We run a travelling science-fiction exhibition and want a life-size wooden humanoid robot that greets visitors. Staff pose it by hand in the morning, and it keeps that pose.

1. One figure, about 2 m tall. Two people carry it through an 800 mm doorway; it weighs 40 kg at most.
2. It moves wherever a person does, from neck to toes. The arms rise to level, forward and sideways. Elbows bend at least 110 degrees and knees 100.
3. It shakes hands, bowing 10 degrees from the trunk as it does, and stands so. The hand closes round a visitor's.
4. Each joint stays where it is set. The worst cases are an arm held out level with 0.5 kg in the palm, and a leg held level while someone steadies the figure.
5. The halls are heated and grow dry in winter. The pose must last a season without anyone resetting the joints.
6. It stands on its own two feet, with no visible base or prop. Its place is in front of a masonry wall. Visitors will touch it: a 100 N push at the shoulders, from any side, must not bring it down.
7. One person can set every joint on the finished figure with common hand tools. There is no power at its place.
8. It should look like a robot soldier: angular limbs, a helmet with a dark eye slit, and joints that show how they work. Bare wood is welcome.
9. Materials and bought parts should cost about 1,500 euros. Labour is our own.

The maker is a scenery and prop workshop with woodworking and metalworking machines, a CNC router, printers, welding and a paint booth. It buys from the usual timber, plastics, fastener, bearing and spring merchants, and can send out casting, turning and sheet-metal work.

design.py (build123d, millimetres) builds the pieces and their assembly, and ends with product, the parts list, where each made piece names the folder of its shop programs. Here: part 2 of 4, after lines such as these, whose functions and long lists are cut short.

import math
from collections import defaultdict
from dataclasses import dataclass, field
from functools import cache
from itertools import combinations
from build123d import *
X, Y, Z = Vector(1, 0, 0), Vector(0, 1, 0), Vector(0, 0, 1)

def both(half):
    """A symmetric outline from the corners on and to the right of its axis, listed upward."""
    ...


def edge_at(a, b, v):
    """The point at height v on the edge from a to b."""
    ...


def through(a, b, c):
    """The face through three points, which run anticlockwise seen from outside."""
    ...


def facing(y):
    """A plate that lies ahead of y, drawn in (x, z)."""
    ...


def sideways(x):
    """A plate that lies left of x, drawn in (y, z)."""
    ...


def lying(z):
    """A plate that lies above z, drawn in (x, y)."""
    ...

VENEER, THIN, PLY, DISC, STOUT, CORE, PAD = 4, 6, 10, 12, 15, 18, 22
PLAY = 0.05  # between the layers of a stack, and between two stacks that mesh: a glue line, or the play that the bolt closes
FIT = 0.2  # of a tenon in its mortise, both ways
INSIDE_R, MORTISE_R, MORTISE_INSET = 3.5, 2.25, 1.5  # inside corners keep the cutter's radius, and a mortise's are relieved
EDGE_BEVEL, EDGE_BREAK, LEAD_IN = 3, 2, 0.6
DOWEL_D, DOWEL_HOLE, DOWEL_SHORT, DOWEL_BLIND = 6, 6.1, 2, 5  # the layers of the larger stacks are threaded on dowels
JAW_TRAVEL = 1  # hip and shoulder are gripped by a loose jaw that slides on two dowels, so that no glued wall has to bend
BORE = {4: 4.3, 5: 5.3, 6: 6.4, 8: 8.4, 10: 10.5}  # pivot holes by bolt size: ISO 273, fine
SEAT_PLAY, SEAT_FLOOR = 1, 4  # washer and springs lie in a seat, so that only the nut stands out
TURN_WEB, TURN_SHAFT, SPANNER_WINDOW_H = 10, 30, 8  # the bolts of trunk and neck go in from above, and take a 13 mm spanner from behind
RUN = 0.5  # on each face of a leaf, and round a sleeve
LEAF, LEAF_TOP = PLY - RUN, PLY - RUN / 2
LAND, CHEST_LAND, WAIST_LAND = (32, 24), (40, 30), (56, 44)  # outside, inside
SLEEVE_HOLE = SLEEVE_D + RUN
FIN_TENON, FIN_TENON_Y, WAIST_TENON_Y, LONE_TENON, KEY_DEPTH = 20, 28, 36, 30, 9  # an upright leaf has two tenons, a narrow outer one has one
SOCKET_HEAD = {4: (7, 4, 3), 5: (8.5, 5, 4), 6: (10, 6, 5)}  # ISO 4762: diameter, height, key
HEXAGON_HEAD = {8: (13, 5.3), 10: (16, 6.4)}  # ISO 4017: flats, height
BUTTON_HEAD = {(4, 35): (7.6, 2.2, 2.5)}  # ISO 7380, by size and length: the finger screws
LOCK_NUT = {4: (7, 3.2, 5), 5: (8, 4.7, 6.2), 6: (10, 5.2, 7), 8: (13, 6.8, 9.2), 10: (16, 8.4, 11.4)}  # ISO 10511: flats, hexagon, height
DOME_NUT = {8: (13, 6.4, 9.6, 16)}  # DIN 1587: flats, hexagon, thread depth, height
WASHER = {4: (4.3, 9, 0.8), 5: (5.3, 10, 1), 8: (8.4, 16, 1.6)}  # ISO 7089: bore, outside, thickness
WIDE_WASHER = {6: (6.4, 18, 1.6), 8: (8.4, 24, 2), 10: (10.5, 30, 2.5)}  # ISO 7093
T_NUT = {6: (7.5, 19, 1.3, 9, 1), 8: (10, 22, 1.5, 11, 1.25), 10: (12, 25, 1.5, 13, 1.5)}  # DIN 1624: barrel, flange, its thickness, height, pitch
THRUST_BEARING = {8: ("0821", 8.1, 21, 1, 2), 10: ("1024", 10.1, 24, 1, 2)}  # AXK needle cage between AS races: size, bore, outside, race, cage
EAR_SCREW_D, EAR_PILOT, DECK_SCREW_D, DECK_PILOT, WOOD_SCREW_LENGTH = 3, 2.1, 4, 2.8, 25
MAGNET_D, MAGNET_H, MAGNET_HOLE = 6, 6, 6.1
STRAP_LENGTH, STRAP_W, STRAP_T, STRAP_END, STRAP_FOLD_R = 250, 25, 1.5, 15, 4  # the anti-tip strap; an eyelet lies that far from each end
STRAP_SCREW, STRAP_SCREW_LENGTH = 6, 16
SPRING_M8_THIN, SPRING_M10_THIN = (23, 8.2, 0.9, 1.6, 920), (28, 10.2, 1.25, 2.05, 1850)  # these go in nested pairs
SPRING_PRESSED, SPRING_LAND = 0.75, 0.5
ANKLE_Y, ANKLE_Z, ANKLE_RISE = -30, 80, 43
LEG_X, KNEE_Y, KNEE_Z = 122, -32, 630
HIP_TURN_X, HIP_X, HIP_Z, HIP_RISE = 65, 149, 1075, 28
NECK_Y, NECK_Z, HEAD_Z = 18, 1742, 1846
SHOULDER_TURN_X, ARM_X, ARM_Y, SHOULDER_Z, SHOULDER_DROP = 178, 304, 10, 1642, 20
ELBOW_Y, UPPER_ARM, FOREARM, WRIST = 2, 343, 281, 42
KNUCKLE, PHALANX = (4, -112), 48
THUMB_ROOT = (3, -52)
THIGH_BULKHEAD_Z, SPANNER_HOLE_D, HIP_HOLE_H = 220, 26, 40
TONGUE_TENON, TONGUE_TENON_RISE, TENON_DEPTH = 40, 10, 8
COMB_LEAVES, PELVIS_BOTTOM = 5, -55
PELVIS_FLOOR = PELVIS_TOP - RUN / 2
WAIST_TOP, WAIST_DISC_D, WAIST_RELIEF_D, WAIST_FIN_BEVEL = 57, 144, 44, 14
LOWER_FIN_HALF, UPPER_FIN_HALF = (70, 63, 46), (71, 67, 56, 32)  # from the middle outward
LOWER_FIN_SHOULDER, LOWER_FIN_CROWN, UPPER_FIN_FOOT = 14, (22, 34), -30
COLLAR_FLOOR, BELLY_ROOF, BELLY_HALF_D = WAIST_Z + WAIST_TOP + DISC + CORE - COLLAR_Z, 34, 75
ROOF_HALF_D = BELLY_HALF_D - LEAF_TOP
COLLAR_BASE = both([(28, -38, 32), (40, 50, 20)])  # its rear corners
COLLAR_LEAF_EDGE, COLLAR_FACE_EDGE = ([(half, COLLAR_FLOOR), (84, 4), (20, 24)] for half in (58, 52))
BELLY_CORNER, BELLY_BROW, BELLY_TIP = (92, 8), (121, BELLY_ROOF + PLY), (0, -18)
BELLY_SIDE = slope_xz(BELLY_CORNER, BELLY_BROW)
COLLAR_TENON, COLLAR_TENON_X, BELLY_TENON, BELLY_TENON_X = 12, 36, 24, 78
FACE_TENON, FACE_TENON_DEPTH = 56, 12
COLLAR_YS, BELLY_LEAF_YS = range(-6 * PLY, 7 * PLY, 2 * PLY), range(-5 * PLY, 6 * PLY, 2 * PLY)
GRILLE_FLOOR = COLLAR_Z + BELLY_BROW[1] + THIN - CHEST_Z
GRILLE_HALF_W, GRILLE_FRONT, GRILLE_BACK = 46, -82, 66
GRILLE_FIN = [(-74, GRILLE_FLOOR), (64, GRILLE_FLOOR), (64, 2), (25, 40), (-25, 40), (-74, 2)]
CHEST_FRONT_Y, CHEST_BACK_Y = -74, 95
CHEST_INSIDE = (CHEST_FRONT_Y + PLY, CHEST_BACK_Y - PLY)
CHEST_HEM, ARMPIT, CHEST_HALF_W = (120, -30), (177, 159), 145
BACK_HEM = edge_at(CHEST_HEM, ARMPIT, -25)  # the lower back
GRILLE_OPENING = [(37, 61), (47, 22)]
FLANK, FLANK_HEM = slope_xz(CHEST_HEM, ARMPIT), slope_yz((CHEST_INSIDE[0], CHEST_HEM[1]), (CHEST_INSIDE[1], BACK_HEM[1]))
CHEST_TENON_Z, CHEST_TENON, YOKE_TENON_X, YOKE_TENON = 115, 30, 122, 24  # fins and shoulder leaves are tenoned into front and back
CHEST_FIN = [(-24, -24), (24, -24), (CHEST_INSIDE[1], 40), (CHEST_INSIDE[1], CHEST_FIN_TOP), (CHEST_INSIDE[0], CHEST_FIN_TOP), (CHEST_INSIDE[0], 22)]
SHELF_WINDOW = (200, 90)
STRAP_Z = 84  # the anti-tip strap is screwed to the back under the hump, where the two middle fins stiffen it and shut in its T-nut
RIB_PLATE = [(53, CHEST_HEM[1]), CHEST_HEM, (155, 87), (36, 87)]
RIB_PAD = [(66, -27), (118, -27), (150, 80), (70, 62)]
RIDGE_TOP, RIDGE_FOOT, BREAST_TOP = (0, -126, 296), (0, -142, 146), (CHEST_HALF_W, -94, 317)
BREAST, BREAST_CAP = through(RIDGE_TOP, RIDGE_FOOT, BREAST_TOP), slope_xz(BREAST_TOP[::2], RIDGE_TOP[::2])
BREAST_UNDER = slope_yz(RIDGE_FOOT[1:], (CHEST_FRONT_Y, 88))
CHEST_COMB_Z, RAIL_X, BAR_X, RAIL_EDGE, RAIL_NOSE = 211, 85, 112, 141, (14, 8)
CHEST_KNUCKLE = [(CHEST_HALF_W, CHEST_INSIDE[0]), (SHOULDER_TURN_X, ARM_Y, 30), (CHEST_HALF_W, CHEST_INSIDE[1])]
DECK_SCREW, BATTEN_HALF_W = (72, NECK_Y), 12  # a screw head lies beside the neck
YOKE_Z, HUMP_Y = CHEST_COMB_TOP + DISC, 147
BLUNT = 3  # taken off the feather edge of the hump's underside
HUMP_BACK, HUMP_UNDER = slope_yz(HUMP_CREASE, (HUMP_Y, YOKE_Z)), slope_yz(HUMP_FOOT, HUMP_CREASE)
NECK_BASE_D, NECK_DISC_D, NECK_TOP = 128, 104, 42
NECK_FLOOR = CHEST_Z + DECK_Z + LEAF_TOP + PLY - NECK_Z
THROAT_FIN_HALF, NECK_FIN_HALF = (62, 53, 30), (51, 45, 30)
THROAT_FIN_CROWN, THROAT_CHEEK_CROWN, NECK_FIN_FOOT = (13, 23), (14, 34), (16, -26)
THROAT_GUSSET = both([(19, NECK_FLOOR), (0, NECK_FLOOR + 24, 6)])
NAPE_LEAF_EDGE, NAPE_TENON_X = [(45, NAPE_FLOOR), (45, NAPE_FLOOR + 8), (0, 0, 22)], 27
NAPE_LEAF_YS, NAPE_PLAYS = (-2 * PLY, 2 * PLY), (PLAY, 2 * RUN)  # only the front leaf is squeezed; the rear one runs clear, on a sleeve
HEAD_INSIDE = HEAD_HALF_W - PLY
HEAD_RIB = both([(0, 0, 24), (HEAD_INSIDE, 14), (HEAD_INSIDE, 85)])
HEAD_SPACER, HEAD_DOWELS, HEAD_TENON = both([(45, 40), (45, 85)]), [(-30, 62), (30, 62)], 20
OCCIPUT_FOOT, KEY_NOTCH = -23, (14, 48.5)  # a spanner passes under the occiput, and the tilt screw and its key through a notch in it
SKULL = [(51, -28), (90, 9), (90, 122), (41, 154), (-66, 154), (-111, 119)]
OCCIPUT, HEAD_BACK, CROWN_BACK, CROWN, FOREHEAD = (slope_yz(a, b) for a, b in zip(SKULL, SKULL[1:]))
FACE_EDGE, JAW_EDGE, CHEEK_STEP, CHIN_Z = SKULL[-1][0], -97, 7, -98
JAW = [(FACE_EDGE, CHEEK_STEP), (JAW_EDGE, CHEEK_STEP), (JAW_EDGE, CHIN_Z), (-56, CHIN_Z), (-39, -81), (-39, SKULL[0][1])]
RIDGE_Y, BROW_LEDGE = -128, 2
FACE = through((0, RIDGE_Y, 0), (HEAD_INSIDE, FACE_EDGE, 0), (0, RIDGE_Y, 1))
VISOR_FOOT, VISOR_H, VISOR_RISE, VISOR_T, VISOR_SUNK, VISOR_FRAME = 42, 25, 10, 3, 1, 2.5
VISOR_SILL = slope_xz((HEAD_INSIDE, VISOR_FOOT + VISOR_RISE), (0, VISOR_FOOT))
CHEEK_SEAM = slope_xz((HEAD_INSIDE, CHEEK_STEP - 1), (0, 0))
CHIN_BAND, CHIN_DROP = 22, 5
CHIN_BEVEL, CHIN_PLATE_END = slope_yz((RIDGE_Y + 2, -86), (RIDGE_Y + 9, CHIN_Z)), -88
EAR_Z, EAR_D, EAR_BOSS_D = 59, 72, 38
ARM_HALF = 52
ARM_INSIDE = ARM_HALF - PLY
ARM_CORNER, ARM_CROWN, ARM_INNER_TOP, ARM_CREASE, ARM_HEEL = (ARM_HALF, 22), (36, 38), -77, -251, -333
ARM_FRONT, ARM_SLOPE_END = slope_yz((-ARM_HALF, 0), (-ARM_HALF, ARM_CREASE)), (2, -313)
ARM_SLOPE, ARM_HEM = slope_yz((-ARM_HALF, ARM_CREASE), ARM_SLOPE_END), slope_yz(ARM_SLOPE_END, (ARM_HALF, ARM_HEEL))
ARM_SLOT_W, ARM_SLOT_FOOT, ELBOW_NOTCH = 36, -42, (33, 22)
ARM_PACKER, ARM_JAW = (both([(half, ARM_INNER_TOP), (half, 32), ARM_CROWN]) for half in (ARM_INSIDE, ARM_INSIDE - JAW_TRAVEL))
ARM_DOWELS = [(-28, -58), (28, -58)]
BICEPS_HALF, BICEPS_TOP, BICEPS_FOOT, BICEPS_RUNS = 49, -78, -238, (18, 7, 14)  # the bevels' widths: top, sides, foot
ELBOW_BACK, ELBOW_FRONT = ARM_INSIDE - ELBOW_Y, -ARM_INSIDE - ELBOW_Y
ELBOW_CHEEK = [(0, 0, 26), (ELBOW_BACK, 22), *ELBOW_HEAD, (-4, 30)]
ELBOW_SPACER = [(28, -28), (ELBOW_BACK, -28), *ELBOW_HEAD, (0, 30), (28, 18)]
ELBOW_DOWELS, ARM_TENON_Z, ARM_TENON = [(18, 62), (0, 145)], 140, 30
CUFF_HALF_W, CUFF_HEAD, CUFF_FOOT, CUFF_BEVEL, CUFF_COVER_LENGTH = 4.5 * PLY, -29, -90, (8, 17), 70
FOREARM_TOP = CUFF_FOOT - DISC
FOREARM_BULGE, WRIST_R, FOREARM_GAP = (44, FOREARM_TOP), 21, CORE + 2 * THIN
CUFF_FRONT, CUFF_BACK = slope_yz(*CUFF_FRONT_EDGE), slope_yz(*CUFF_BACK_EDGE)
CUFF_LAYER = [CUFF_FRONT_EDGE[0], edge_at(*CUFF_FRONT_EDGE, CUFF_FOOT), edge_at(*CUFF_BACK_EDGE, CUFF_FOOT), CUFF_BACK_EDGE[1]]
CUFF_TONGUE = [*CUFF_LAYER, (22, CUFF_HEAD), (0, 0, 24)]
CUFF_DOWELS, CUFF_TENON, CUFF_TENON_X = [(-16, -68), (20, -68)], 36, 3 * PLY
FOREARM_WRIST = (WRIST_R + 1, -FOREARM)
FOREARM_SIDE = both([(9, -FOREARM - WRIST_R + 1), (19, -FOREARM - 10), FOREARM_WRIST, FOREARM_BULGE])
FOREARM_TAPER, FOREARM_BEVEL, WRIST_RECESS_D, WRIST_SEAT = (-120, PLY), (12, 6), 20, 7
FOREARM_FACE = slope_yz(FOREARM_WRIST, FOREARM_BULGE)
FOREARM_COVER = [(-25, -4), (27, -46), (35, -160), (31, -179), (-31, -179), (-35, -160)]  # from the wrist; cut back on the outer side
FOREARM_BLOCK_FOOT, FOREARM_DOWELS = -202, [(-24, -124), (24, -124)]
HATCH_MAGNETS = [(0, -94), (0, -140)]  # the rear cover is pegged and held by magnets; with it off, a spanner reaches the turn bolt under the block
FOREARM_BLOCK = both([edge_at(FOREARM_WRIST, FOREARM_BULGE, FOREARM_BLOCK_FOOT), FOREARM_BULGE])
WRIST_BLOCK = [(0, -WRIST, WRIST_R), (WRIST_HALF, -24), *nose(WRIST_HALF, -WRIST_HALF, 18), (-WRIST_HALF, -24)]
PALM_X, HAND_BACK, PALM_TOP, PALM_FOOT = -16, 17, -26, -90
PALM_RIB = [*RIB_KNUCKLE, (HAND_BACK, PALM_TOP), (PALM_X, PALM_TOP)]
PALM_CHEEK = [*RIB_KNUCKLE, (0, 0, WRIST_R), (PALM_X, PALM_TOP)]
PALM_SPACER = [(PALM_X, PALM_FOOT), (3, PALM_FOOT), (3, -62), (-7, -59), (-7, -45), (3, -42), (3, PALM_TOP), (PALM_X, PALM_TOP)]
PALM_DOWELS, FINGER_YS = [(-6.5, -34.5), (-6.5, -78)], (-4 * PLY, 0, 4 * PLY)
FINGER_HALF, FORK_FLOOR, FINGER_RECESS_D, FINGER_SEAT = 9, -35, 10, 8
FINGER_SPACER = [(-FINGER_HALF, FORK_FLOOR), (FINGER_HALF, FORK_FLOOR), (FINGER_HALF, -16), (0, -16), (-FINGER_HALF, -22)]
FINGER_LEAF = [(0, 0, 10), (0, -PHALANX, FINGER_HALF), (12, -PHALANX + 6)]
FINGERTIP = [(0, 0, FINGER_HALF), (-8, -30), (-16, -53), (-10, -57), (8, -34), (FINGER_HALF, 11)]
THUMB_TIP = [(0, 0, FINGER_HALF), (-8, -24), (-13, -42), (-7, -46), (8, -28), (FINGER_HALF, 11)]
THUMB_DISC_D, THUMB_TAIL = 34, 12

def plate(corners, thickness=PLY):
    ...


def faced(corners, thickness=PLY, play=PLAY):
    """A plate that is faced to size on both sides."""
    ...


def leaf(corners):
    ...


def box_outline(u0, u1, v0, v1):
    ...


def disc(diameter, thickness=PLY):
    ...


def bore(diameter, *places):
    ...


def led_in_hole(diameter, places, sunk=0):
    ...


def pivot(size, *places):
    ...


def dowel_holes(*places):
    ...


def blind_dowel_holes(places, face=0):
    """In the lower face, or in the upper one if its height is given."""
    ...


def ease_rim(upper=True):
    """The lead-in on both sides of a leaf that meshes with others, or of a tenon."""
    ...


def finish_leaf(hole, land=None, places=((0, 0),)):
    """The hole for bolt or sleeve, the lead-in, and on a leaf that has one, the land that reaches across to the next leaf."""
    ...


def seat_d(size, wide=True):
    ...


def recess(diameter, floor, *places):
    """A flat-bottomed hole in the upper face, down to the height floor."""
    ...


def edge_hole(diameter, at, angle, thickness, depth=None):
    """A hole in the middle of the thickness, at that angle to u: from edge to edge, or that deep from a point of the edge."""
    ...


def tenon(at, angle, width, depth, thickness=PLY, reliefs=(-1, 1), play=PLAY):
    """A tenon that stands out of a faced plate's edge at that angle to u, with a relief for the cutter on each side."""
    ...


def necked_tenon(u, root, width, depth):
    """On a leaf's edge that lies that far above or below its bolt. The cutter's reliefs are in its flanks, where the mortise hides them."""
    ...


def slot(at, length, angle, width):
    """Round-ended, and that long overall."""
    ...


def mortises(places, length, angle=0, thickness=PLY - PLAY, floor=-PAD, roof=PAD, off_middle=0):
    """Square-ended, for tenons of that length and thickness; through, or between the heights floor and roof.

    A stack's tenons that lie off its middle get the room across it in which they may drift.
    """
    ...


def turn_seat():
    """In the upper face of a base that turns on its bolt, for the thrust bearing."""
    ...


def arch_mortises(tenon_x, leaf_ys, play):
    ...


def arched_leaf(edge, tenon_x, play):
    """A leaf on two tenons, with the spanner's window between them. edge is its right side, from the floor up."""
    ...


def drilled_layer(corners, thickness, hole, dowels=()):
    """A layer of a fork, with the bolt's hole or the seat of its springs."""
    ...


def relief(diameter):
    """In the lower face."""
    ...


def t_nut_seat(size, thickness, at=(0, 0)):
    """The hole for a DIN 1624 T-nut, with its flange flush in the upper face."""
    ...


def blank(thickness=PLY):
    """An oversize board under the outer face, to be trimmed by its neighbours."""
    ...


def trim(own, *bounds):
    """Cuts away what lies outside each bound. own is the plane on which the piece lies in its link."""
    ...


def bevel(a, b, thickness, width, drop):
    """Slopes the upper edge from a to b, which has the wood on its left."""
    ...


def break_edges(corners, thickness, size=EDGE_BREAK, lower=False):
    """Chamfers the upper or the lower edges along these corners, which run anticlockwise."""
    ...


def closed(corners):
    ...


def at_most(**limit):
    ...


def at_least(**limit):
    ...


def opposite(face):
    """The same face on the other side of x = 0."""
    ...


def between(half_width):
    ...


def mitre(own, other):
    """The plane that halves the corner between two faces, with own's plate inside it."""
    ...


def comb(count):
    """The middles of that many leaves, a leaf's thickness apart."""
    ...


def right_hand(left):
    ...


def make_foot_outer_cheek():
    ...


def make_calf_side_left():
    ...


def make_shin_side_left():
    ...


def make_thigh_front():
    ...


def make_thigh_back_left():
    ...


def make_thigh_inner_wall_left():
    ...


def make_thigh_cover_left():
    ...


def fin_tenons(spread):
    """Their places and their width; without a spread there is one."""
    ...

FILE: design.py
def fin_mortises(xs, spread, middle_y=0):
    ys, width = fin_tenons(spread)
    mortises([(x, middle_y + y) for x in xs for y in ys], width, 90, LEAF)


def comb_mortises(count, spread, middle_y=0):
    """For a comb whose outer fins have one tenon."""
    first, *inner, last = comb(count)
    fin_mortises(inner, spread, middle_y)
    fin_mortises((first, last), 0, middle_y)


def rooted_leaf(corners, root, spread, depth=KEY_DEPTH):
    leaf(corners)
    ys, width = fin_tenons(spread)
    for y in ys:
        necked_tenon(y, root, width, depth)


def fin(corners, root, spread, hole, land=None, depth=KEY_DEPTH):
    with BuildPart() as part:
        rooted_leaf(corners, root, spread, depth)
        finish_leaf(hole, land)
    return part.part


def pelvis_fin(half, hole, land=None):
    return fin(both([(half, PELVIS_FLOOR), (half, LOWER_FIN_SHOULDER), LOWER_FIN_CROWN]), PELVIS_FLOOR, FIN_TENON_Y, hole, land)


def waist_fin(half, hole, land=None):
    return fin(box_outline(-half, half, UPPER_FIN_FOOT, WAIST_TOP), WAIST_TOP, WAIST_TENON_Y, hole, land)


def grille_fin(hole, land=None):
    return fin(GRILLE_FIN, GRILLE_FLOOR, FIN_TENON_Y, hole, land, THIN + KEY_DEPTH)


def throat_fin(half, hole, land=None, spread=FIN_TENON_Y, crown=THROAT_FIN_CROWN):
    return fin(both([(half, NECK_FLOOR), (half, 0), crown]), NECK_FLOOR, spread, hole, land, PLY + KEY_DEPTH)


def neck_fin(half, hole, spread=FIN_TENON_Y):
    return fin(both([NECK_FIN_FOOT, (half, -5), (half, NECK_TOP)]), NECK_TOP, spread, hole)


def make_pelvis_inner_fin():
    return pelvis_fin(LOWER_FIN_HALF[0], BORE[8], WAIST_LAND)


def make_pelvis_second_fin():
    return pelvis_fin(LOWER_FIN_HALF[1], BORE[8], WAIST_LAND)


def make_pelvis_outer_fin():
    return pelvis_fin(LOWER_FIN_HALF[2], SLEEVE_HOLE)


def make_waist_middle_fin():
    return waist_fin(UPPER_FIN_HALF[0], BORE[8])


def make_waist_second_fin():
    return waist_fin(UPPER_FIN_HALF[1], BORE[8], WAIST_LAND)


def make_waist_third_fin():
    return waist_fin(UPPER_FIN_HALF[2], SLEEVE_HOLE)


def make_waist_outer_fin():
    corners = box_outline(-UPPER_FIN_HALF[3], UPPER_FIN_HALF[3], UPPER_FIN_FOOT, WAIST_TOP)
    with BuildPart() as part:
        rooted_leaf(corners, WAIST_TOP, 0)
        ease_rim(upper=False)
        for a, b, width in zip(corners[-1:] + corners, corners, (THIN, WAIST_FIN_BEVEL, THIN)):
            bevel(a, b, LEAF_TOP, width, THIN)
        led_in_hole(SLEEVE_HOLE, [(0, 0)])
        recess(seat_d(8), SEAT_FLOOR)
    return part.part


def make_grille_fin():
    return grille_fin(SLEEVE_HOLE)


def make_grille_rubbing_fin():
    return grille_fin(BORE[8], CHEST_LAND)


def make_grille_jaw():
    return grille_fin(BORE[8])


def make_throat_inner_fin():
    return throat_fin(THROAT_FIN_HALF[0], BORE[8], LAND)


def make_throat_second_fin():
    return throat_fin(THROAT_FIN_HALF[1], SLEEVE_HOLE)


def make_throat_outer_fin():
    return throat_fin(THROAT_FIN_HALF[2], SLEEVE_HOLE, spread=0, crown=THROAT_CHEEK_CROWN)


def make_throat_gusset():
    with BuildPart() as part:
        plate(THROAT_GUSSET, THIN)
    return part.part


def make_neck_middle_fin():
    return neck_fin(NECK_FIN_HALF[0], BORE[8])


def make_neck_second_fin():
    return neck_fin(NECK_FIN_HALF[1], SLEEVE_HOLE)


def make_neck_outer_fin():
    return neck_fin(NECK_FIN_HALF[2], SLEEVE_HOLE, spread=0)


def turn_disc(diameter, fins, spread):
    """Drawn from its underside, where the T-nut and the fins go in."""
    with BuildPart() as part:
        disc(diameter, DISC)
        t_nut_seat(8, DISC)
        comb_mortises(fins, spread)
    return part.part


def make_waist_disc():
    with BuildPart() as part:
        add(turn_disc(WAIST_DISC_D, 7, WAIST_TENON_Y))
        relief(WAIST_RELIEF_D)
    return part.part


def make_neck_disc():
    return turn_disc(NECK_DISC_D, 5, FIN_TENON_Y)


# Collar and belly

def make_collar_base():
    with BuildPart() as part:
        plate(COLLAR_BASE, CORE)
        turn_seat()
        arch_mortises(COLLAR_TENON_X, COLLAR_YS[1:], RUN)
        mortises([(0, COLLAR_YS[0])], FACE_TENON, 0, LEAF, floor=CORE - FACE_TENON_DEPTH - 1)
    return part.part


def collar_leaf(edge, hole, land=None):
    with BuildPart() as part:
        arched_leaf(edge, COLLAR_TENON_X, RUN)
        finish_leaf(hole, land)
    return part.part


def make_collar_leaf():
    return collar_leaf(COLLAR_LEAF_EDGE, SLEEVE_HOLE)


def make_collar_rubbing_leaf():
    return collar_leaf(COLLAR_LEAF_EDGE, BORE[8], LAND)


def make_collar_half_leaf():
    """Two of them leave the shaft for the turn bolt between them."""
    with BuildPart() as part:
        leaf([(TURN_SHAFT / 2, COLLAR_FLOOR), *COLLAR_LEAF_EDGE, (TURN_SHAFT / 2, COLLAR_LEAF_EDGE[-1][1])])
        tenon((COLLAR_TENON_X, COLLAR_FLOOR), -90, COLLAR_TENON, TENON_DEPTH, play=RUN)
        ease_rim()
    return part.part


def make_collar_face():
    with BuildPart() as part:
        leaf(both(COLLAR_FACE_EDGE))
        necked_tenon(0, COLLAR_FLOOR, FACE_TENON, FACE_TENON_DEPTH)
        finish_leaf(BORE[8], LAND)
    return part.part


def make_collar_back():
    return collar_leaf(COLLAR_FACE_EDGE, SLEEVE_HOLE)


def belly_leaf(hole, land=None):
    with BuildPart() as part:
        leaf(both([BELLY_TIP, BELLY_CORNER, edge_at(BELLY_CORNER, BELLY_BROW, BELLY_ROOF)]))
        for way in (-1, 1):
            tenon((way * BELLY_TENON_X, BELLY_ROOF), 90, BELLY_TENON, PLY, play=RUN)
        finish_leaf(hole, land)
    return part.part


def make_belly_leaf():
    return belly_leaf(SLEEVE_HOLE)


def make_belly_rubbing_leaf():
    return belly_leaf(BORE[8], LAND)


def belly_end(hole):
    with BuildPart() as part:
        leaf(both([BELLY_TIP, BELLY_CORNER, BELLY_BROW]))
        finish_leaf(hole)
    return part.part


def make_belly_face():
    return belly_end(BORE[8])


def make_belly_back():
    return belly_end(seat_d(8))


def make_belly_roof():
    with BuildPart() as part:
        plate(box_outline(-BELLY_BROW[0], BELLY_BROW[0], -ROOF_HALF_D, ROOF_HALF_D))
        trim(lying(BELLY_ROOF), BELLY_SIDE, opposite(BELLY_SIDE))
        mortises([(way * BELLY_TENON_X, y) for way in (-1, 1) for y in BELLY_LEAF_YS], BELLY_TENON, 0, LEAF)
        fin_mortises(comb(5), FIN_TENON_Y)
    return part.part


def make_grille_base():
    """The tenons of the outer fins pass it in notches"""
    _, *inner, outer = comb(5)
    floor, half = outer - (LEAF + FIT) / 2, FIN_TENON / 2 + INSIDE_R
    notches = [corner for y in (-FIN_TENON_Y, FIN_TENON_Y) for corner in ((GRILLE_HALF_W, y - half), (floor, y - half), (floor, y + half), (GRILLE_HALF_W, y + half))]
    with BuildPart() as part:
        plate(both([(GRILLE_HALF_W, GRILLE_FRONT), *notches, (GRILLE_HALF_W, GRILLE_BACK)]), THIN)
        fin_mortises(inner, FIN_TENON_Y)
    return part.part


# Chest

def chest_wall(hem, top):
    plate(both([*GRILLE_OPENING, (GRILLE_OPENING[-1][0], hem[1]), hem, ARMPIT, (CHEST_HALF_W, ARMPIT[1]), *top]))
    mortises([(x, CHEST_TENON_Z) for x in comb(6)], CHEST_TENON, 90, LEAF)
    mortises([(way * YOKE_TENON_X, CHEST_COMB_Z + (2 * k + 0.5) * PLY) for way in (-1, 1) for k in range(COMB_LEAVES)], YOKE_TENON, 0, LEAF)


def make_chest_front():
    under_cap = THIN / BREAST_CAP.z_dir.Z
    with BuildPart() as part:
        chest_wall(CHEST_HEM, [(CHEST_HALF_W, BREAST_TOP[2] - under_cap), (0, RIDGE_TOP[2] - under_cap)])
    return part.part


def make_chest_back():
    """Its upper face is the inner one."""
    with BuildPart() as part:
        chest_wall(BACK_HEM, [(CHEST_HALF_W, YOKE_Z)])
        t_nut_seat(STRAP_SCREW, PLY, (0, STRAP_Z))
    return part.part


def chest_fin(hole, land=None):
    with BuildPart() as part:
        leaf(CHEST_FIN)
        tenon((CHEST_INSIDE[0], CHEST_TENON_Z), 180, CHEST_TENON, PLY, reliefs=[1], play=RUN)
        tenon((CHEST_INSIDE[1], CHEST_TENON_Z), 0, CHEST_TENON, PLY, reliefs=[-1], play=RUN)
        finish_leaf(hole, land)
    return part.part


def make_chest_fin():
    return chest_fin(SLEEVE_HOLE)


def make_chest_rubbing_fin():
    return chest_fin(BORE[8], CHEST_LAND)

def make_flank_left():
    with BuildPart() as part:
        blank()
        trim(FLANK, at_least(y=CHEST_INSIDE[0]), at_most(y=CHEST_INSIDE[1]), FLANK_HEM, at_most(z=ARMPIT[1]))
        middle = FLANK.offset(-PLY / 2).intersect(Axis.X)
        with BuildSketch():
            with Locations(tuple(FLANK.to_local_coords(middle))[:2]):
                SlotCenterToCenter(THIN, SPANNER_HOLE_D, rotation=90)
        extrude(amount=-PLY, mode=Mode.SUBTRACT)
    return part.part


def make_chest_shelf():
    inner = FLANK.offset(-PLY)
    with BuildPart() as part:
        blank()
        trim(lying(ARMPIT[1]), at_least(y=CHEST_INSIDE[0]), at_most(y=CHEST_INSIDE[1]), inner, opposite(inner))
        slot((0, sum(CHEST_INSIDE) / 2), SHELF_WINDOW[0], 0, SHELF_WINDOW[1])
    return part.part


def make_armpit_wall():
    with BuildPart() as part:
        plate(box_outline(*CHEST_INSIDE, ARMPIT[1], CHEST_COMB_Z + RUN / 2))
    return part.part


def yoke_tenons(*xs):
    for x in xs:
        tenon((x, CHEST_INSIDE[0]), -90, YOKE_TENON, PLY, play=RUN)
        tenon((x, CHEST_INSIDE[1]), 90, YOKE_TENON, PLY, play=RUN)


def chest_leaf(hole, land=None):
    with BuildPart() as part:
        leaf([(RAIL_X, CHEST_INSIDE[0]), *CHEST_KNUCKLE, (RAIL_X, CHEST_INSIDE[1])])
        yoke_tenons(YOKE_TENON_X)
        finish_leaf(hole, land, [(SHOULDER_TURN_X, ARM_Y)])
    return part.part


def make_chest_leaf():
    return chest_leaf(SLEEVE_HOLE)


def make_chest_jaw_left():
    return chest_leaf(BORE[8], LAND)


def make_shoulder_bar():
    """It lies on the deck and walls the neck's well, clear of the leaf above it."""
    with BuildPart() as part:
        plate(box_outline(RAIL_X, BAR_X, *CHEST_INSIDE))
    return part.part


def make_deck():
    with BuildPart() as part:
        leaf(both(CHEST_KNUCKLE))
        yoke_tenons(-YOKE_TENON_X, YOKE_TENON_X)
        finish_leaf(SLEEVE_HOLE, places=[(-SHOULDER_TURN_X, ARM_Y), (SHOULDER_TURN_X, ARM_Y)])
        comb_mortises(6, FIN_TENON_Y, NECK_Y)
        with Locations(*[(*at, LEAF_TOP) for at in both([DECK_SCREW])]):
            CounterSinkHole(DECK_SCREW_D / 2 + 0.1, DECK_SCREW_D, counter_sink_angle=90)
    return part.part


def make_deck_batten():
    with BuildPart() as part:
        plate(box_outline(-BATTEN_HALF_W, BATTEN_HALF_W, *CHEST_INSIDE), PAD)
        bore(DECK_PILOT, (0, DECK_SCREW[1]))
    return part.part


def make_neck_base():
    with BuildPart() as part:
        disc(NECK_BASE_D)
        comb_mortises(6, FIN_TENON_Y)
    return part.part


def make_rail_riser():
    with BuildPart() as part:
        plate(box_outline(RAIL_X, BAR_X, *CHEST_INSIDE), DISC)
    return part.part


def make_shoulder_rail():
    with BuildPart() as part:
        plate(box_outline(RAIL_X, RAIL_EDGE, *CHEST_INSIDE))
        chamfer(part.edges().group_by(Axis.Z)[-1].filter_by(Axis.Y), THIN)
        bevel((RAIL_X, CHEST_INSIDE[0]), (RAIL_EDGE, CHEST_INSIDE[0]), PLY, *RAIL_NOSE)
    return part.part


def make_hump_top():
    corners = box_outline(-CHEST_HALF_W, CHEST_HALF_W, CHEST_INSIDE[1], HUMP_Y)
    with BuildPart() as part:
        plate(corners)
        for a, b in zip(corners[1:], corners[2:] + corners[:1]):
            bevel(a, b, PLY, EDGE_BEVEL, EDGE_BEVEL)
    return part.part


def make_hump_side():
    with BuildPart() as part:
        blank()
        trim(sideways(CHEST_HALF_W), at_least(y=CHEST_BACK_Y), HUMP_BACK.offset(-THIN), HUMP_UNDER.offset(-THIN), at_most(z=YOKE_Z))
    return part.part


def make_hump_back():
    with BuildPart() as part:
        blank(THIN)
        trim(HUMP_BACK, *between(CHEST_HALF_W), at_most(z=YOKE_Z), mitre(HUMP_BACK, HUMP_UNDER))
    return part.part


def make_hump_underside():
    with BuildPart() as part:
        blank(THIN)
        trim(HUMP_UNDER, *between(CHEST_HALF_W), at_least(y=CHEST_BACK_Y), mitre(HUMP_UNDER, HUMP_BACK))
        trim(Plane.XY, at_most(y=-BLUNT))
    return part.part


def make_rib_plate_left():
    with BuildPart() as part:
        plate(RIB_PLATE, THIN)
        break_edges(RIB_PLATE[-1:] + RIB_PLATE[:-1], THIN)
    return part.part


def make_rib_pad_left():
    with BuildPart() as part:
        plate(RIB_PAD, VENEER)
        break_edges(closed(RIB_PAD), VENEER)
    return part.part


def make_breast_plate_left():
    with BuildPart() as part:
        blank()
        trim(BREAST, at_least(x=0), at_most(x=CHEST_HALF_W), BREAST_CAP.offset(-THIN), BREAST_UNDER.offset(-THIN))
        chamfer(part.faces().filter_by(Plane.XY).sort_by(Axis.Z)[-1].edges().sort_by(Axis.X)[1:], EDGE_BEVEL)
    return part.part


def make_breast_cap_left():
    with BuildPart() as part:
        blank(THIN)
        trim(BREAST_CAP, at_least(x=0), at_most(x=CHEST_HALF_W), BREAST, at_most(y=CHEST_INSIDE[0]))
    return part.part


def make_breast_underside():
    with BuildPart() as part:
        blank(THIN)
        trim(BREAST_UNDER, *between(CHEST_HALF_W), BREAST, opposite(BREAST), at_most(y=CHEST_FRONT_Y))
    return part.part


def make_breast_side_left():
    with BuildPart() as part:
        blank()
        trim(sideways(CHEST_HALF_W), BREAST.offset(-PLY), BREAST_CAP.offset(-THIN), BREAST_UNDER.offset(-THIN), at_most(y=CHEST_FRONT_Y))
    return part.part


# Head

def make_nape_disc():
    with BuildPart() as part:
        disc(NECK_DISC_D, CORE)
        turn_seat()
        for y, play in zip(NAPE_LEAF_YS, NAPE_PLAYS):
            arch_mortises(NAPE_TENON_X, [y], play)
    return part.part


def nape_leaf(play, hole):
    with BuildPart() as part:
        arched_leaf(NAPE_LEAF_EDGE, NAPE_TENON_X, play)
        finish_leaf(hole)
    return part.part


def make_nape_leaf():
    return nape_leaf(NAPE_PLAYS[0], BORE[6])


def make_nape_rear_leaf():
    return nape_leaf(NAPE_PLAYS[1], SLEEVE_HOLE)


def make_head_middle_rib():
    return drilled_layer(HEAD_RIB, PLY, BORE[6], HEAD_DOWELS)


def tenoned_rib(hole):
    with BuildPart() as part:
        faced(HEAD_RIB)
        led_in_hole(hole, [(0, 0)])
        dowel_holes(*HEAD_DOWELS)
        tenon((HEAD_INSIDE, EAR_Z), 0, HEAD_TENON, THIN)
        tenon((-HEAD_INSIDE, EAR_Z), 180, HEAD_TENON, THIN)
        ease_rim()
    return part.part


def make_head_rib():
    return tenoned_rib(SLEEVE_HOLE)


def make_head_front_rib():
    """It takes the tilt screw's T-nut."""
    return tenoned_rib(T_NUT[6][0])


def make_head_spacer():
    with BuildPart() as part:
        faced(HEAD_SPACER)
        dowel_holes(*HEAD_DOWELS)
    return part.part


def make_head_side_left():
    rim = [*SKULL, JAW[0]]
    with BuildPart() as part:
        plate(SKULL + JAW)
        for a, b in zip(rim, rim[1:]):
            bevel(a, b, PLY, EDGE_BEVEL, EDGE_BEVEL)
        mortises([(-3 * PLY, EAR_Z), (3 * PLY, EAR_Z)], HEAD_TENON, 90, roof=THIN + 1, off_middle=3 * PLY)
        bore(EAR_PILOT, (0, EAR_Z))
    return part.part


def skull_facet(face, *ends):
    with BuildPart() as part:
        blank()
        trim(face, *between(HEAD_INSIDE), *ends)
    return part.part


def make_occiput():
    width, depth = KEY_NOTCH
    with BuildPart() as part:
        add(skull_facet(OCCIPUT, at_least(z=OCCIPUT_FOOT), at_least(y=SKULL[0][0]), mitre(OCCIPUT, HEAD_BACK)))
        slot((0, 0), 2 * depth, 90, width)
    return part.part


def make_head_back():
    return skull_facet(HEAD_BACK, mitre(HEAD_BACK, OCCIPUT), mitre(HEAD_BACK, CROWN_BACK))


def make_crown_back():
    return skull_facet(CROWN_BACK, mitre(CROWN_BACK, HEAD_BACK), mitre(CROWN_BACK, CROWN))


def make_crown():
    return skull_facet(CROWN, mitre(CROWN, CROWN_BACK), mitre(CROWN, FOREHEAD))


def make_forehead():
    return skull_facet(FOREHEAD, mitre(FOREHEAD, CROWN), FACE.offset(BROW_LEDGE), opposite(FACE.offset(BROW_LEDGE)))


def face_facet(thickness, inner_edge, *ends):
    with BuildPart() as part:
        blank(thickness)
        trim(FACE, at_least(x=inner_edge), at_most(x=HEAD_INSIDE), *ends)
    return part.part


def make_brow_left():
    return face_facet(PLY, 0, -VISOR_SILL.offset(VISOR_H), FOREHEAD.offset(-PLY))


def make_cheek_left():
    return face_facet(PLY, 0, -CHEEK_SEAM, VISOR_SILL)


def make_jaw_left():
    with BuildPart() as part:
        add(face_facet(PLY, 0, at_least(z=CHIN_Z), CHEEK_SEAM, CHIN_BEVEL))
        bevel((0, CHIN_Z), (HEAD_INSIDE, CHIN_Z), 0, CHIN_BAND, CHIN_DROP)
    return part.part


def visor_pane(inset):
    """The glass's outline on the face, that far inside the eye's opening. It runs on past the nose."""
    width = HEAD_INSIDE / FACE.x_dir.X
    low, high = VISOR_FOOT + inset, VISOR_FOOT + VISOR_H - inset
    with BuildSketch() as sketch:
        Polygon(*[(u, v + VISOR_RISE * u / width) for u, v in box_outline(-PLY, width - inset, low, high)], align=None)
        fillet(sketch.vertices().group_by(Axis.X)[-1], MORTISE_R)
    return sketch.sketch


def make_visor_left():
    with BuildPart() as part:
        extrude(visor_pane(VISOR_FRAME + 2 * PLAY), amount=VISOR_T, dir=-Z)
        trim(FACE.offset(-VISOR_SUNK), at_least(x=VENEER / 2))
    return part.part


def make_visor_seat_left():
    """Its rim frames the glass."""
    with BuildPart() as part:
        blank(VISOR_T + THIN)
        trim(FACE.offset(-VISOR_SUNK), at_least(x=VENEER / 2), at_most(x=HEAD_INSIDE), -VISOR_SILL, VISOR_SILL.offset(VISOR_H))
        extrude(visor_pane(VISOR_FRAME), amount=VISOR_T, dir=-Z, mode=Mode.SUBTRACT)
    return part.part


def make_nose_bar():
    with BuildPart() as part:
        plate(box_outline(RIDGE_Y, RIDGE_Y + 2 * PLY, VISOR_FOOT + 0.5, VISOR_FOOT + VISOR_H), VENEER)
    return part.part


def make_jaw_corner():
    top = CHEEK_STEP - INSIDE_R
    with BuildPart() as part:
        plate([(FACE_EDGE + CHIN_DROP, CHIN_Z), (JAW_EDGE, CHIN_Z), (JAW_EDGE, top), (FACE_EDGE, top), (FACE_EDGE, CHIN_Z + CHIN_BAND)])
        bevel((FACE_EDGE, CHEEK_STEP), (FACE_EDGE, CHIN_Z), PLY, PLY + 1, PLY - 1)
    return part.part


def make_chin_plate():
    inner = FACE.offset(-PLY)
    with BuildPart() as part:
        blank(THIN)
        trim(lying(CHIN_Z + THIN), *between(HEAD_INSIDE), inner, opposite(inner), at_most(y=CHIN_PLATE_END))
    return part.part


def make_ear():
    with BuildPart() as part:
        disc(EAR_D, THIN)
        chamfer(part.edges().group_by(Axis.Z)[-1], VENEER)
        bore(EAR_SCREW_D + 0.2)
    return part.part


def make_ear_boss():
    with BuildPart() as part:
        disc(EAR_BOSS_D)
        chamfer(part.edges().group_by(Axis.Z)[-1], EDGE_BEVEL)
        with Locations((0, 0, PLY)):
            CounterSinkHole(EAR_SCREW_D / 2 + 0.1, EAR_SCREW_D, counter_sink_angle=90)
    return part.part


# Upper arm

def make_arm_front():
    corners = both([(ARM_HALF, ARM_CREASE), ARM_CORNER, ARM_CROWN])
    with BuildPart() as part:
        plate(corners)
        break_edges(corners, PLY)
        trim(facing(-ARM_INSIDE), mitre(ARM_FRONT, ARM_SLOPE))
        pivot(8)
        blind_dowel_holes(ARM_DOWELS)
        mortises([(0, ARM_TENON_Z - UPPER_ARM)], ARM_TENON, 90)
    return part.part


def make_arm_back():
    corners = both([(ARM_HALF, ARM_HEEL), ARM_CORNER, ARM_CROWN])
    with BuildPart() as part:
        plate(corners)
        break_edges(corners, PLY, lower=True)
        bore(seat_d(8))
        blind_dowel_holes(ARM_DOWELS, PLY)
    return part.part


def make_arm_slope():
    """Drawn from the crease; the notch lets the elbow's cheeks out."""
    length = math.dist((-ARM_HALF, ARM_CREASE), ARM_SLOPE_END)
    notch_half, notch_depth = ELBOW_NOTCH
    with BuildPart() as part:
        plate(both([(notch_half, notch_depth - length), (notch_half, -length), (ARM_HALF, -length), (ARM_HALF, 0)]), -PLY)
        trim(ARM_SLOPE, mitre(ARM_SLOPE, ARM_FRONT))
    return part.part


def arm_wall(top):
    blank()
    trim(sideways(0), at_least(y=-ARM_INSIDE), at_most(y=ARM_INSIDE), at_most(z=top), ARM_SLOPE.offset(-PLY), ARM_HEM)


def make_arm_outer_wall():
    with BuildPart() as part:
        arm_wall(ARM_CORNER[1])
        with BuildSketch():
            with Locations((0, ARM_CORNER[1])):
                RectangleRounded(ARM_SLOT_W, 2 * (ARM_CORNER[1] - ARM_SLOT_FOOT), INSIDE_R)
        extrude(amount=-PLY, mode=Mode.SUBTRACT)
    return part.part


def make_arm_inner_wall():
    with BuildPart() as part:
        arm_wall(ARM_INNER_TOP)
    return part.part


def make_arm_packer():
    return drilled_layer(ARM_PACKER, CORE, BORE[8], ARM_DOWELS)


def make_arm_jaw():
    return drilled_layer(ARM_JAW, CORE - JAW_TRAVEL, BORE[8], ARM_DOWELS)


def make_arm_bulkhead():
    with BuildPart() as part:
        plate(box_outline(-ARM_INSIDE, ARM_INSIDE, -ARM_INSIDE, ARM_INSIDE))
    return part.part


def make_biceps():
    corners = box_outline(-BICEPS_HALF, BICEPS_HALF, BICEPS_FOOT, BICEPS_TOP)
    top, side, foot = BICEPS_RUNS
    with BuildPart() as part:
        plate(corners, PAD)
        for a, b, width in zip(corners, corners[1:] + corners[:1], (foot, side, top, side)):
            bevel(a, b, PAD, width, PAD - 1)
        chamfer(part.faces().sort_by(Axis.Z)[-1].edges().filter_by(Axis.Y), EDGE_BEVEL)
    return part.part


def make_elbow_cheek():
    return drilled_layer(ELBOW_CHEEK, STOUT, BORE[8], ELBOW_DOWELS)


def make_elbow_spacer():
    """Its heel is the stop of the straight arm."""
    with BuildPart() as part:
        faced(ELBOW_SPACER)
        dowel_holes(*ELBOW_DOWELS)
    return part.part


def make_elbow_key():
    with BuildPart() as part:
        add(make_elbow_spacer())
        tenon((ELBOW_FRONT, ARM_TENON_Z), 180, ARM_TENON, PLY)
        ease_rim()
    return part.part


# Cuff, forearm and wrist

def make_cuff_tongue():
    return drilled_layer(CUFF_TONGUE, PLY, BORE[8], CUFF_DOWELS)


def make_cuff_layer():
    with BuildPart() as part:
        faced(CUFF_LAYER)
        dowel_holes(*CUFF_DOWELS)
    return part.part


def make_cuff_key():
    with BuildPart() as part:
        add(make_cuff_layer())
        tenon((0, CUFF_FOOT), -90, CUFF_TENON, PLY)
        ease_rim()
    return part.part


def make_cuff_side_left():
    drop, width = CUFF_BEVEL
    with BuildPart() as part:
        plate(CUFF_LAYER)
        bevel(CUFF_LAYER[-1], CUFF_LAYER[0], PLY, width, drop)
    return part.part


def make_cuff_end():
    with BuildPart() as part:
        plate(box_outline(-CUFF_HALF_W, CUFF_HALF_W, -FOREARM_BULGE[0], FOREARM_BULGE[0]), DISC)
        trim(lying(FOREARM_TOP), CUFF_FRONT, CUFF_BACK)
        t_nut_seat(8, DISC)
        mortises([(-CUFF_TENON_X, 0), (CUFF_TENON_X, 0)], CUFF_TENON, 90, off_middle=CUFF_TENON_X)
    return part.part


def make_cuff_cover():
    corners = box_outline(-CUFF_HALF_W, CUFF_HALF_W, -CUFF_COVER_LENGTH, 0)
    with BuildPart() as part:
        plate(corners, THIN)
        break_edges(closed(corners), THIN, EDGE_BEVEL)
    return part.part


def make_forearm_side():
    start, thinnest = FOREARM_TAPER
    tip = FOREARM_SIDE[0][1]
    with BuildPart() as part:
        plate(FOREARM_SIDE, PAD)
        ease_rim(upper=False)
        bevel((0, tip), (1, tip), PAD, start - tip, PAD - thinnest)
        bevel((1, FOREARM_TOP), (0, FOREARM_TOP), PAD, *FOREARM_BEVEL)
        low, high = Vector(*FOREARM_WRIST, thinnest + (PAD - thinnest) * (FOREARM_WRIST[1] - tip) / (start - tip)), Vector(*edge_at(FOREARM_WRIST, FOREARM_BULGE, start), PAD)
        flank = through(low - Z * EDGE_BEVEL, high - Z * EDGE_BEVEL, high - X * EDGE_BEVEL)
        trim(Plane.XY, flank, opposite(flank))
        pivot(6, (0, -FOREARM))
        recess(WRIST_RECESS_D, WRIST_SEAT, (0, -FOREARM))
        with Locations(*[Pos(*p) * Rot(180, 0, 0) for p in FOREARM_DOWELS]):
            Hole(DOWEL_HOLE / 2, PLY)
    return part.part


def make_forearm_cover():
    with BuildPart() as part:
        plate(FOREARM_COVER, THIN)
    return part.part


def make_forearm_hatch_left():
    with BuildPart() as part:
        plate(FOREARM_COVER, THIN)
        with Locations(*HATCH_MAGNETS):
            Cylinder(MAGNET_HOLE / 2, MAGNET_H, mode=Mode.SUBTRACT)
    return part.part


def make_forearm_core():
    with BuildPart() as part:
        faced(FOREARM_BLOCK, CORE)
        dowel_holes(*FOREARM_DOWELS)
        edge_hole(BORE[8], (0, FOREARM_TOP), 90, CORE)
        for at in HATCH_MAGNETS:
            _, *on_edge = FOREARM_FACE.from_local_coords(at)
            edge_hole(MAGNET_HOLE, on_edge, math.degrees(math.asin(FOREARM_FACE.z_dir.Z)), CORE, 2 * MAGNET_H)
    return part.part


def make_forearm_shim():
    with BuildPart() as part:
        faced(FOREARM_BLOCK, THIN)
        dowel_holes(*FOREARM_DOWELS)
    return part.part


def make_wrist_core():
    with BuildPart() as part:
        faced(WRIST_BLOCK, CORE)
        pivot(6, (0, -WRIST))
        edge_hole(BORE[6], (0, 0), 0, CORE)
        ease_rim()
    return part.part


def make_wrist_disc():
    with BuildPart() as part:
        with Locations((0, 0, PLAY / 2)):
            disc(2 * WRIST_R, THIN - PLAY)
        pivot(6)
        ease_rim()
    return part.part


# Hand

def make_palm_rib():
    with BuildPart() as part:
        faced(PALM_RIB)
        pivot(5, KNUCKLE)
        dowel_holes(*PALM_DOWELS)
        ease_rim()
    return part.part


def make_thumb_rib():
    with BuildPart() as part:
        add(make_palm_rib())
        pivot(4, THUMB_ROOT)
    return part.part


def make_palm_cheek():
    with BuildPart() as part:
        faced(PALM_CHEEK)
        pivot(6)
        pivot(5, KNUCKLE)
        dowel_holes(*PALM_DOWELS)
        ease_rim()
    return part.part


def make_palm_spacer():
    with BuildPart() as part:
        faced(PALM_SPACER)
        dowel_holes(*PALM_DOWELS)
    return part.part


def make_palm():
    with BuildPart() as part:
        plate(box_outline(-4.5 * PLY, 4.5 * PLY, PALM_FOOT, PALM_TOP), THIN)
        chamfer(part.edges().group_by(Axis.Z)[-1], EDGE_BEVEL)
    return part.part


def make_finger_leaf_left():
    with BuildPart() as part:
        faced(FINGER_LEAF)
        pivot(5)
        pivot(4, (0, -PHALANX))
        recess(FINGER_RECESS_D, FINGER_SEAT, (0, -PHALANX))
        ease_rim()
    return part.part


def make_finger_spacer():
    with BuildPart() as part:
        faced(FINGER_SPACER)
    return part.part


def make_fingertip():
    with BuildPart() as part:
        faced(FINGERTIP)
        pivot(4)
        ease_rim()
    return part.part


def make_thumb_disc():
    with BuildPart() as part:
        disc(THUMB_DISC_D, CORE)
        pivot(4)
    return part.part


def make_thumb_leaf():
    with BuildPart() as part:
        faced(both([(0, -PHALANX, FINGER_HALF), (FINGER_HALF, THUMB_TAIL)]))
        pivot(4, (0, -PHALANX))
        recess(FINGER_RECESS_D, FINGER_SEAT, (0, -PHALANX))
        ease_rim()
    return part.part


def make_thumb_core():
    with BuildPart() as part:
        faced(box_outline(-FINGER_HALF, FINGER_HALF, FORK_FLOOR, THUMB_TAIL))
        edge_hole(BORE[4], (0, 0), 0, PLY)
    return part.part


def make_thumb_tip():
    with BuildPart() as part:
        faced(THUMB_TIP)
        pivot(4)
        ease_rim()
    return part.part


# Mirror images of the handed pieces

def make_chest_jaw_right():
    return right_hand(make_chest_jaw_left())


def make_foot_outer_cheek_right():
    return right_hand(make_foot_outer_cheek())


def make_thigh_front_right():
    return right_hand(make_thigh_front())


def make_jaw_corner_right():
    return right_hand(make_jaw_corner())


def make_forearm_hatch_right():
    return right_hand(make_forearm_hatch_left())


def make_calf_side_right():
    return right_hand(make_calf_side_left())


def make_shin_side_right():
    return right_hand(make_shin_side_left())


def make_thigh_back_right():
    return right_hand(make_thigh_back_left())


def make_thigh_inner_wall_right():
    return right_hand(make_thigh_inner_wall_left())


def make_thigh_cover_right():
    return right_hand(make_thigh_cover_left())


def make_rib_plate_right():
    return right_hand(make_rib_plate_left())


def make_rib_pad_right():
    return right_hand(make_rib_pad_left())


def make_flank_right():
    return right_hand(make_flank_left())


def make_breast_plate_right():
    return right_hand(make_breast_plate_left())


def make_breast_cap_right():
    return right_hand(make_breast_cap_left())


def make_breast_side_right():
    return right_hand(make_breast_side_left())


def make_head_side_right():
    return right_hand(make_head_side_left())


def make_brow_right():
    return right_hand(make_brow_left())


def make_cheek_right():
    return right_hand(make_cheek_left())


def make_jaw_right():
    return right_hand(make_jaw_left())


def make_visor_right():
    return right_hand(make_visor_left())


def make_visor_seat_right():
    return right_hand(make_visor_seat_left())


def make_cuff_side_right():
    return right_hand(make_cuff_side_left())


def make_finger_leaf_right():
    return right_hand(make_finger_leaf_left())


RIGHT_HAND = {
    make_chest_jaw_left: make_chest_jaw_right,
    make_foot_outer_cheek: make_foot_outer_cheek_right,
    make_thigh_front: make_thigh_front_right,
    make_jaw_corner: make_jaw_corner_right,
    make_forearm_hatch_left: make_forearm_hatch_right,
    make_calf_side_left: make_calf_side_right,
    make_shin_side_left: make_shin_side_right,
    make_thigh_back_left: make_thigh_back_right,
    make_thigh_inner_wall_left: make_thigh_inner_wall_right,
    make_thigh_cover_left: make_thigh_cover_right,
    make_rib_plate_left: make_rib_plate_right,
    make_rib_pad_left: make_rib_pad_right,
    make_flank_left: make_flank_right,
    make_breast_plate_left: make_breast_plate_right,
    make_breast_cap_left: make_breast_cap_right,
    make_breast_side_left: make_breast_side_right,
    make_head_side_left: make_head_side_right,
    make_brow_left: make_brow_right,
    make_cheek_left: make_cheek_right,
    make_jaw_left: make_jaw_right,
    make_visor_left: make_visor_right,
    make_visor_seat_left: make_visor_seat_right,
    make_cuff_side_left: make_cuff_side_right,
    make_finger_leaf_left: make_finger_leaf_right,
}


# Bought parts. Screws bear on z = 0 with the shank below; nuts and washers stand on z = 0

ON_FLOOR, HANGING = (Align.CENTER, Align.CENTER, Align.MIN), (Align.CENTER, Align.CENTER, Align.MAX)
ZINC = {"finish": "zinc steel"}
CATALOGUE, PRESSED_BY = {}, {}


def bought(name, solid, **entry):
    solid.label = name
    CATALOGUE[name] = entry
    return solid


def hexagon(flats, height, floor=0, mode=Mode.ADD):
    with BuildSketch(lying(floor)) as sketch:
        RegularPolygon(flats / 2, 6, major_radius=False)
    extrude(sketch.sketch, amount=height, mode=mode)


@cache
def screw(size, length):
    button = BUTTON_HEAD.get((size, length))
    head_d, head_h, key = button or SOCKET_HEAD[size]
    with BuildPart() as part:
        disc(head_d, head_h)
        fillet(part.edges().sort_by(Axis.Z)[-1], head_h * (0.8 if button else 0.1))
        hexagon(key, head_h, head_h / 2, Mode.SUBTRACT)
        Cylinder(size / 2, length, align=HANGING)
    standard = "ISO7380" if button else "ISO4762"
    return bought(f"Screw M{size}x{length}", part.part, bought=f"{standard} M{size}x{length}", **ZINC)

@cache
def hexagon_bolt(size, length):
    with BuildPart() as part:
        hexagon(*HEXAGON_HEAD[size])
        Cylinder(size / 2, length, align=HANGING)
    return bought(f"Hexagon bolt M{size}x{length}", part.part, bought=f"ISO4017 M{size}x{length}", **ZINC)


@cache
def rod(size, length):
    with BuildPart() as part:
        Cylinder(size / 2, length, align=HANGING)
    return bought(f"Rod M{size}x{length}", part.part, bought=f"ROD M{size}x{length}", **ZINC)


@cache
def lock_nut(size):
    flats, hexagon_h, height = LOCK_NUT[size]
    with BuildPart() as part:
        hexagon(flats, hexagon_h)
        disc(flats - 1, height)
        bore(size)
    return bought(f"Lock nut M{size}", part.part, bought=f"ISO10511 M{size}", **ZINC)


@cache
def dome_nut(size):
    flats, hexagon_h, thread, height = DOME_NUT[size]
    radius = flats / 2 - 0.4
    with BuildPart() as part:
        disc(2 * radius, height)
        fillet(part.edges().sort_by(Axis.Z)[-1], radius - 0.3)
        hexagon(flats, hexagon_h)
        Cylinder(size / 2, thread, align=ON_FLOOR, mode=Mode.SUBTRACT)
    return bought(f"Dome nut M{size}", part.part, bought=f"DIN1587 M{size}", **ZINC)


@cache
def washer(size, wide):
    hole, outside, thickness = (WIDE_WASHER if wide else WASHER)[size]
    with BuildPart() as part:
        disc(outside, thickness)
        bore(hole)
    if wide:
        return bought(f"Wide washer M{size}", part.part, bought=f"ISO 7093 wide washer M{size}", material="steel", **ZINC)
    return bought(f"Washer M{size}", part.part, bought=f"ISO7089 M{size}", **ZINC)


@cache
def t_nut(size):
    """The back of its flange is at z = 0."""
    barrel, flange, flange_t, height, pitch = T_NUT[size]
    with BuildPart() as part:
        Cylinder(flange / 2, flange_t, align=HANGING)
        Cylinder(barrel / 2, height, align=HANGING)
        bore(size)
    thread = {"male": False, "d": size, "pitch": pitch, "from": [0, 0, 0], "to": [0, 0, -height]}
    return bought(f"T-nut M{size}", part.part, bought=f"DIN 1624 pronged T-nut M{size}", material="steel", threads=[thread], **ZINC)


@cache
def springs(spring, cones, nested=1):
    """A stack of disc springs as it sits: an odd number of cones in series, each of that many nested discs. The widest rim is down."""
    outside, hole, thickness, free_height, newtons = spring
    rim, eye, body, travel = outside / 2, hole / 2, nested * thickness, free_height - thickness
    rise = (1 - SPRING_PRESSED) * travel
    pitch = body + rise
    floors = [k * pitch for k in range(0, cones, 2)]
    outer = [corner for z in floors for corner in ((rim, z + body), (eye + SPRING_LAND, z + pitch), (rim, z + pitch + rise))]
    inner = [corner for z in floors for corner in ((eye, z - rise), (rim - SPRING_LAND, z), (eye, z + rise))]
    with BuildPart() as part:
        with BuildSketch(Plane.XZ):
            Polygon((rim, 0), *outer[:-1], (eye, cones * pitch), *inner[:0:-1], align=None)
        revolve(axis=Axis.Z)
    count = f"{cones} pairs" if nested > 1 else f"{cones} single"
    lengths = f"free {cones * (body + travel):.1f}, fitted {cones * pitch:.1f}, {nested * newtons} N"
    kind = "Thin disc" if spring in (SPRING_M8_THIN, SPRING_M10_THIN) else "Disc"
    name = f"{kind} springs {outside}x{hole:.0f} {count}"
    PRESSED_BY[name] = cones * SPRING_PRESSED * travel
    return bought(name, part.part, bought=f"DIN 2093 disc spring stack {outside} x {hole} x {thickness}, {count} in series, {lengths}", material="spring steel", **ZINC)


@cache
def thrust_bearing(size, cage):
    """The race that lies on the turning link, or the needle cage with the other race."""
    number, hole, outside, race, needles = THRUST_BEARING[size]
    with BuildPart() as part:
        disc(outside, race + needles if cage else race)
        bore(hole)
    name = f"Thrust bearing M{size} " + ("cage" if cage else "race")
    return bought(name, part.part, bought=f"needle thrust bearing AXK {number} with two races AS {number}", material="steel", finish="steel")


@cache
def magnet():
    with BuildPart() as part:
        disc(MAGNET_D, MAGNET_H)
    return bought("Hatch magnet", part.part, bought=f"MAGNET {MAGNET_D}x{MAGNET_H}")


@cache
def wood_screw(name, size):
    with BuildPart() as part:
        Cone(size / 2, size, size / 2, align=HANGING)
        Cylinder(size / 2, WOOD_SCREW_LENGTH, align=HANGING)
    return bought(name, part.part, bought=f"WOOD {size}x{WOOD_SCREW_LENGTH}", **ZINC)


@cache
def strap():
    """Off the wall: doubled, with both eyelets on the z axis, and hanging toward -y."""
    fold = (STRAP_LENGTH - math.pi * (STRAP_FOLD_R - STRAP_T / 2)) / 2 - STRAP_END
    with BuildPart() as part:
        with BuildSketch(Plane.YZ):
            Polygon((STRAP_END, 0), (STRAP_END, 2 * STRAP_T), (-STRAP_END, 2 * STRAP_T), (-fold, 2 * STRAP_FOLD_R), (-fold, 0), align=None)
            with Locations((-fold, STRAP_FOLD_R)):
                Circle(STRAP_FOLD_R)
                Circle(STRAP_FOLD_R - STRAP_T, mode=Mode.SUBTRACT)
            Polygon((-STRAP_END, STRAP_T), (-fold, 2 * STRAP_FOLD_R - STRAP_T), (-fold, STRAP_T), align=None, mode=Mode.SUBTRACT)
        extrude(amount=STRAP_W / 2, both=True)
        bore(BORE[STRAP_SCREW])
    kit = f"anti-tip wall strap of polyester webbing, {STRAP_LENGTH} x {STRAP_W} x {STRAP_T}, rated 1800 N, with two steel eyelets and its wall screw, washer and plug"
    return bought("Anti-tip strap", part.part, bought=kit, material="fabric", finish="beige fabric", grams=12)


# The pose, in degrees from upright; a pair is (left, right), and equal angles are mirror images.
# It has no base and stands on its soles alone. Its heels are short, so it is stood with its shins leaning 6 to 7 degrees forward.
# Wherever it is left standing or visitors touch it, its rear heel is set 75 from a wall, and the outer end of its anti-tip strap is screwed to that wall
# straight behind the inner end. The strap hangs slack; it, or the wall behind the hump, catches a push before the figure passes its balance, but a sideways jerk can overload the one strap
HIP_SPREAD = 4
LEAN, RIGHT_SWING, RIGHT_KNEE = 7, 0.6, 6.8  # it leans over the middle of its soles; the right knee gives, so that both lie on the floor
SPREAD_LEG = ANKLE_RISE - HIP_RISE + Vector(LEG_X - HIP_X, 0, HIP_Z + HIP_RISE - ANKLE_Z - ANKLE_RISE).rotate(Axis.Y, HIP_SPREAD).Z
STANCE = Pos(0, 0, ANKLE_Z - HIP_Z - Vector(0, ANKLE_Y, -SPREAD_LEG).rotate(Axis.X, LEAN).Z)
POSE = {
    "waist bend": 0, "trunk turn": -32, "trunk lean": 0, "chest bend": 0, "neck nod": 6, "neck turn": -19, "head tilt": 0,
    "hip turn": (7, 7), "hip swing": (-LEAN, RIGHT_SWING), "hip spread": (HIP_SPREAD, HIP_SPREAD), "knee": (0, RIGHT_KNEE),
    "ankle roll": (HIP_SPREAD, HIP_SPREAD), "ankle pitch": (LEAN, RIGHT_KNEE - RIGHT_SWING), "toes": (0, 0),
    "shoulder shift": (8, -22), "shoulder swing": (13, -3), "shoulder lift": (2, 2), "elbow": (0, 0), "forearm turn": (0, 0),
    "wrist tilt": (0, 0), "wrist bend": (8, -6), "knuckle": (90, 0), "fingertip": (80, 5), "thumb root": (35, 20), "thumb tip": (0, 0),
}
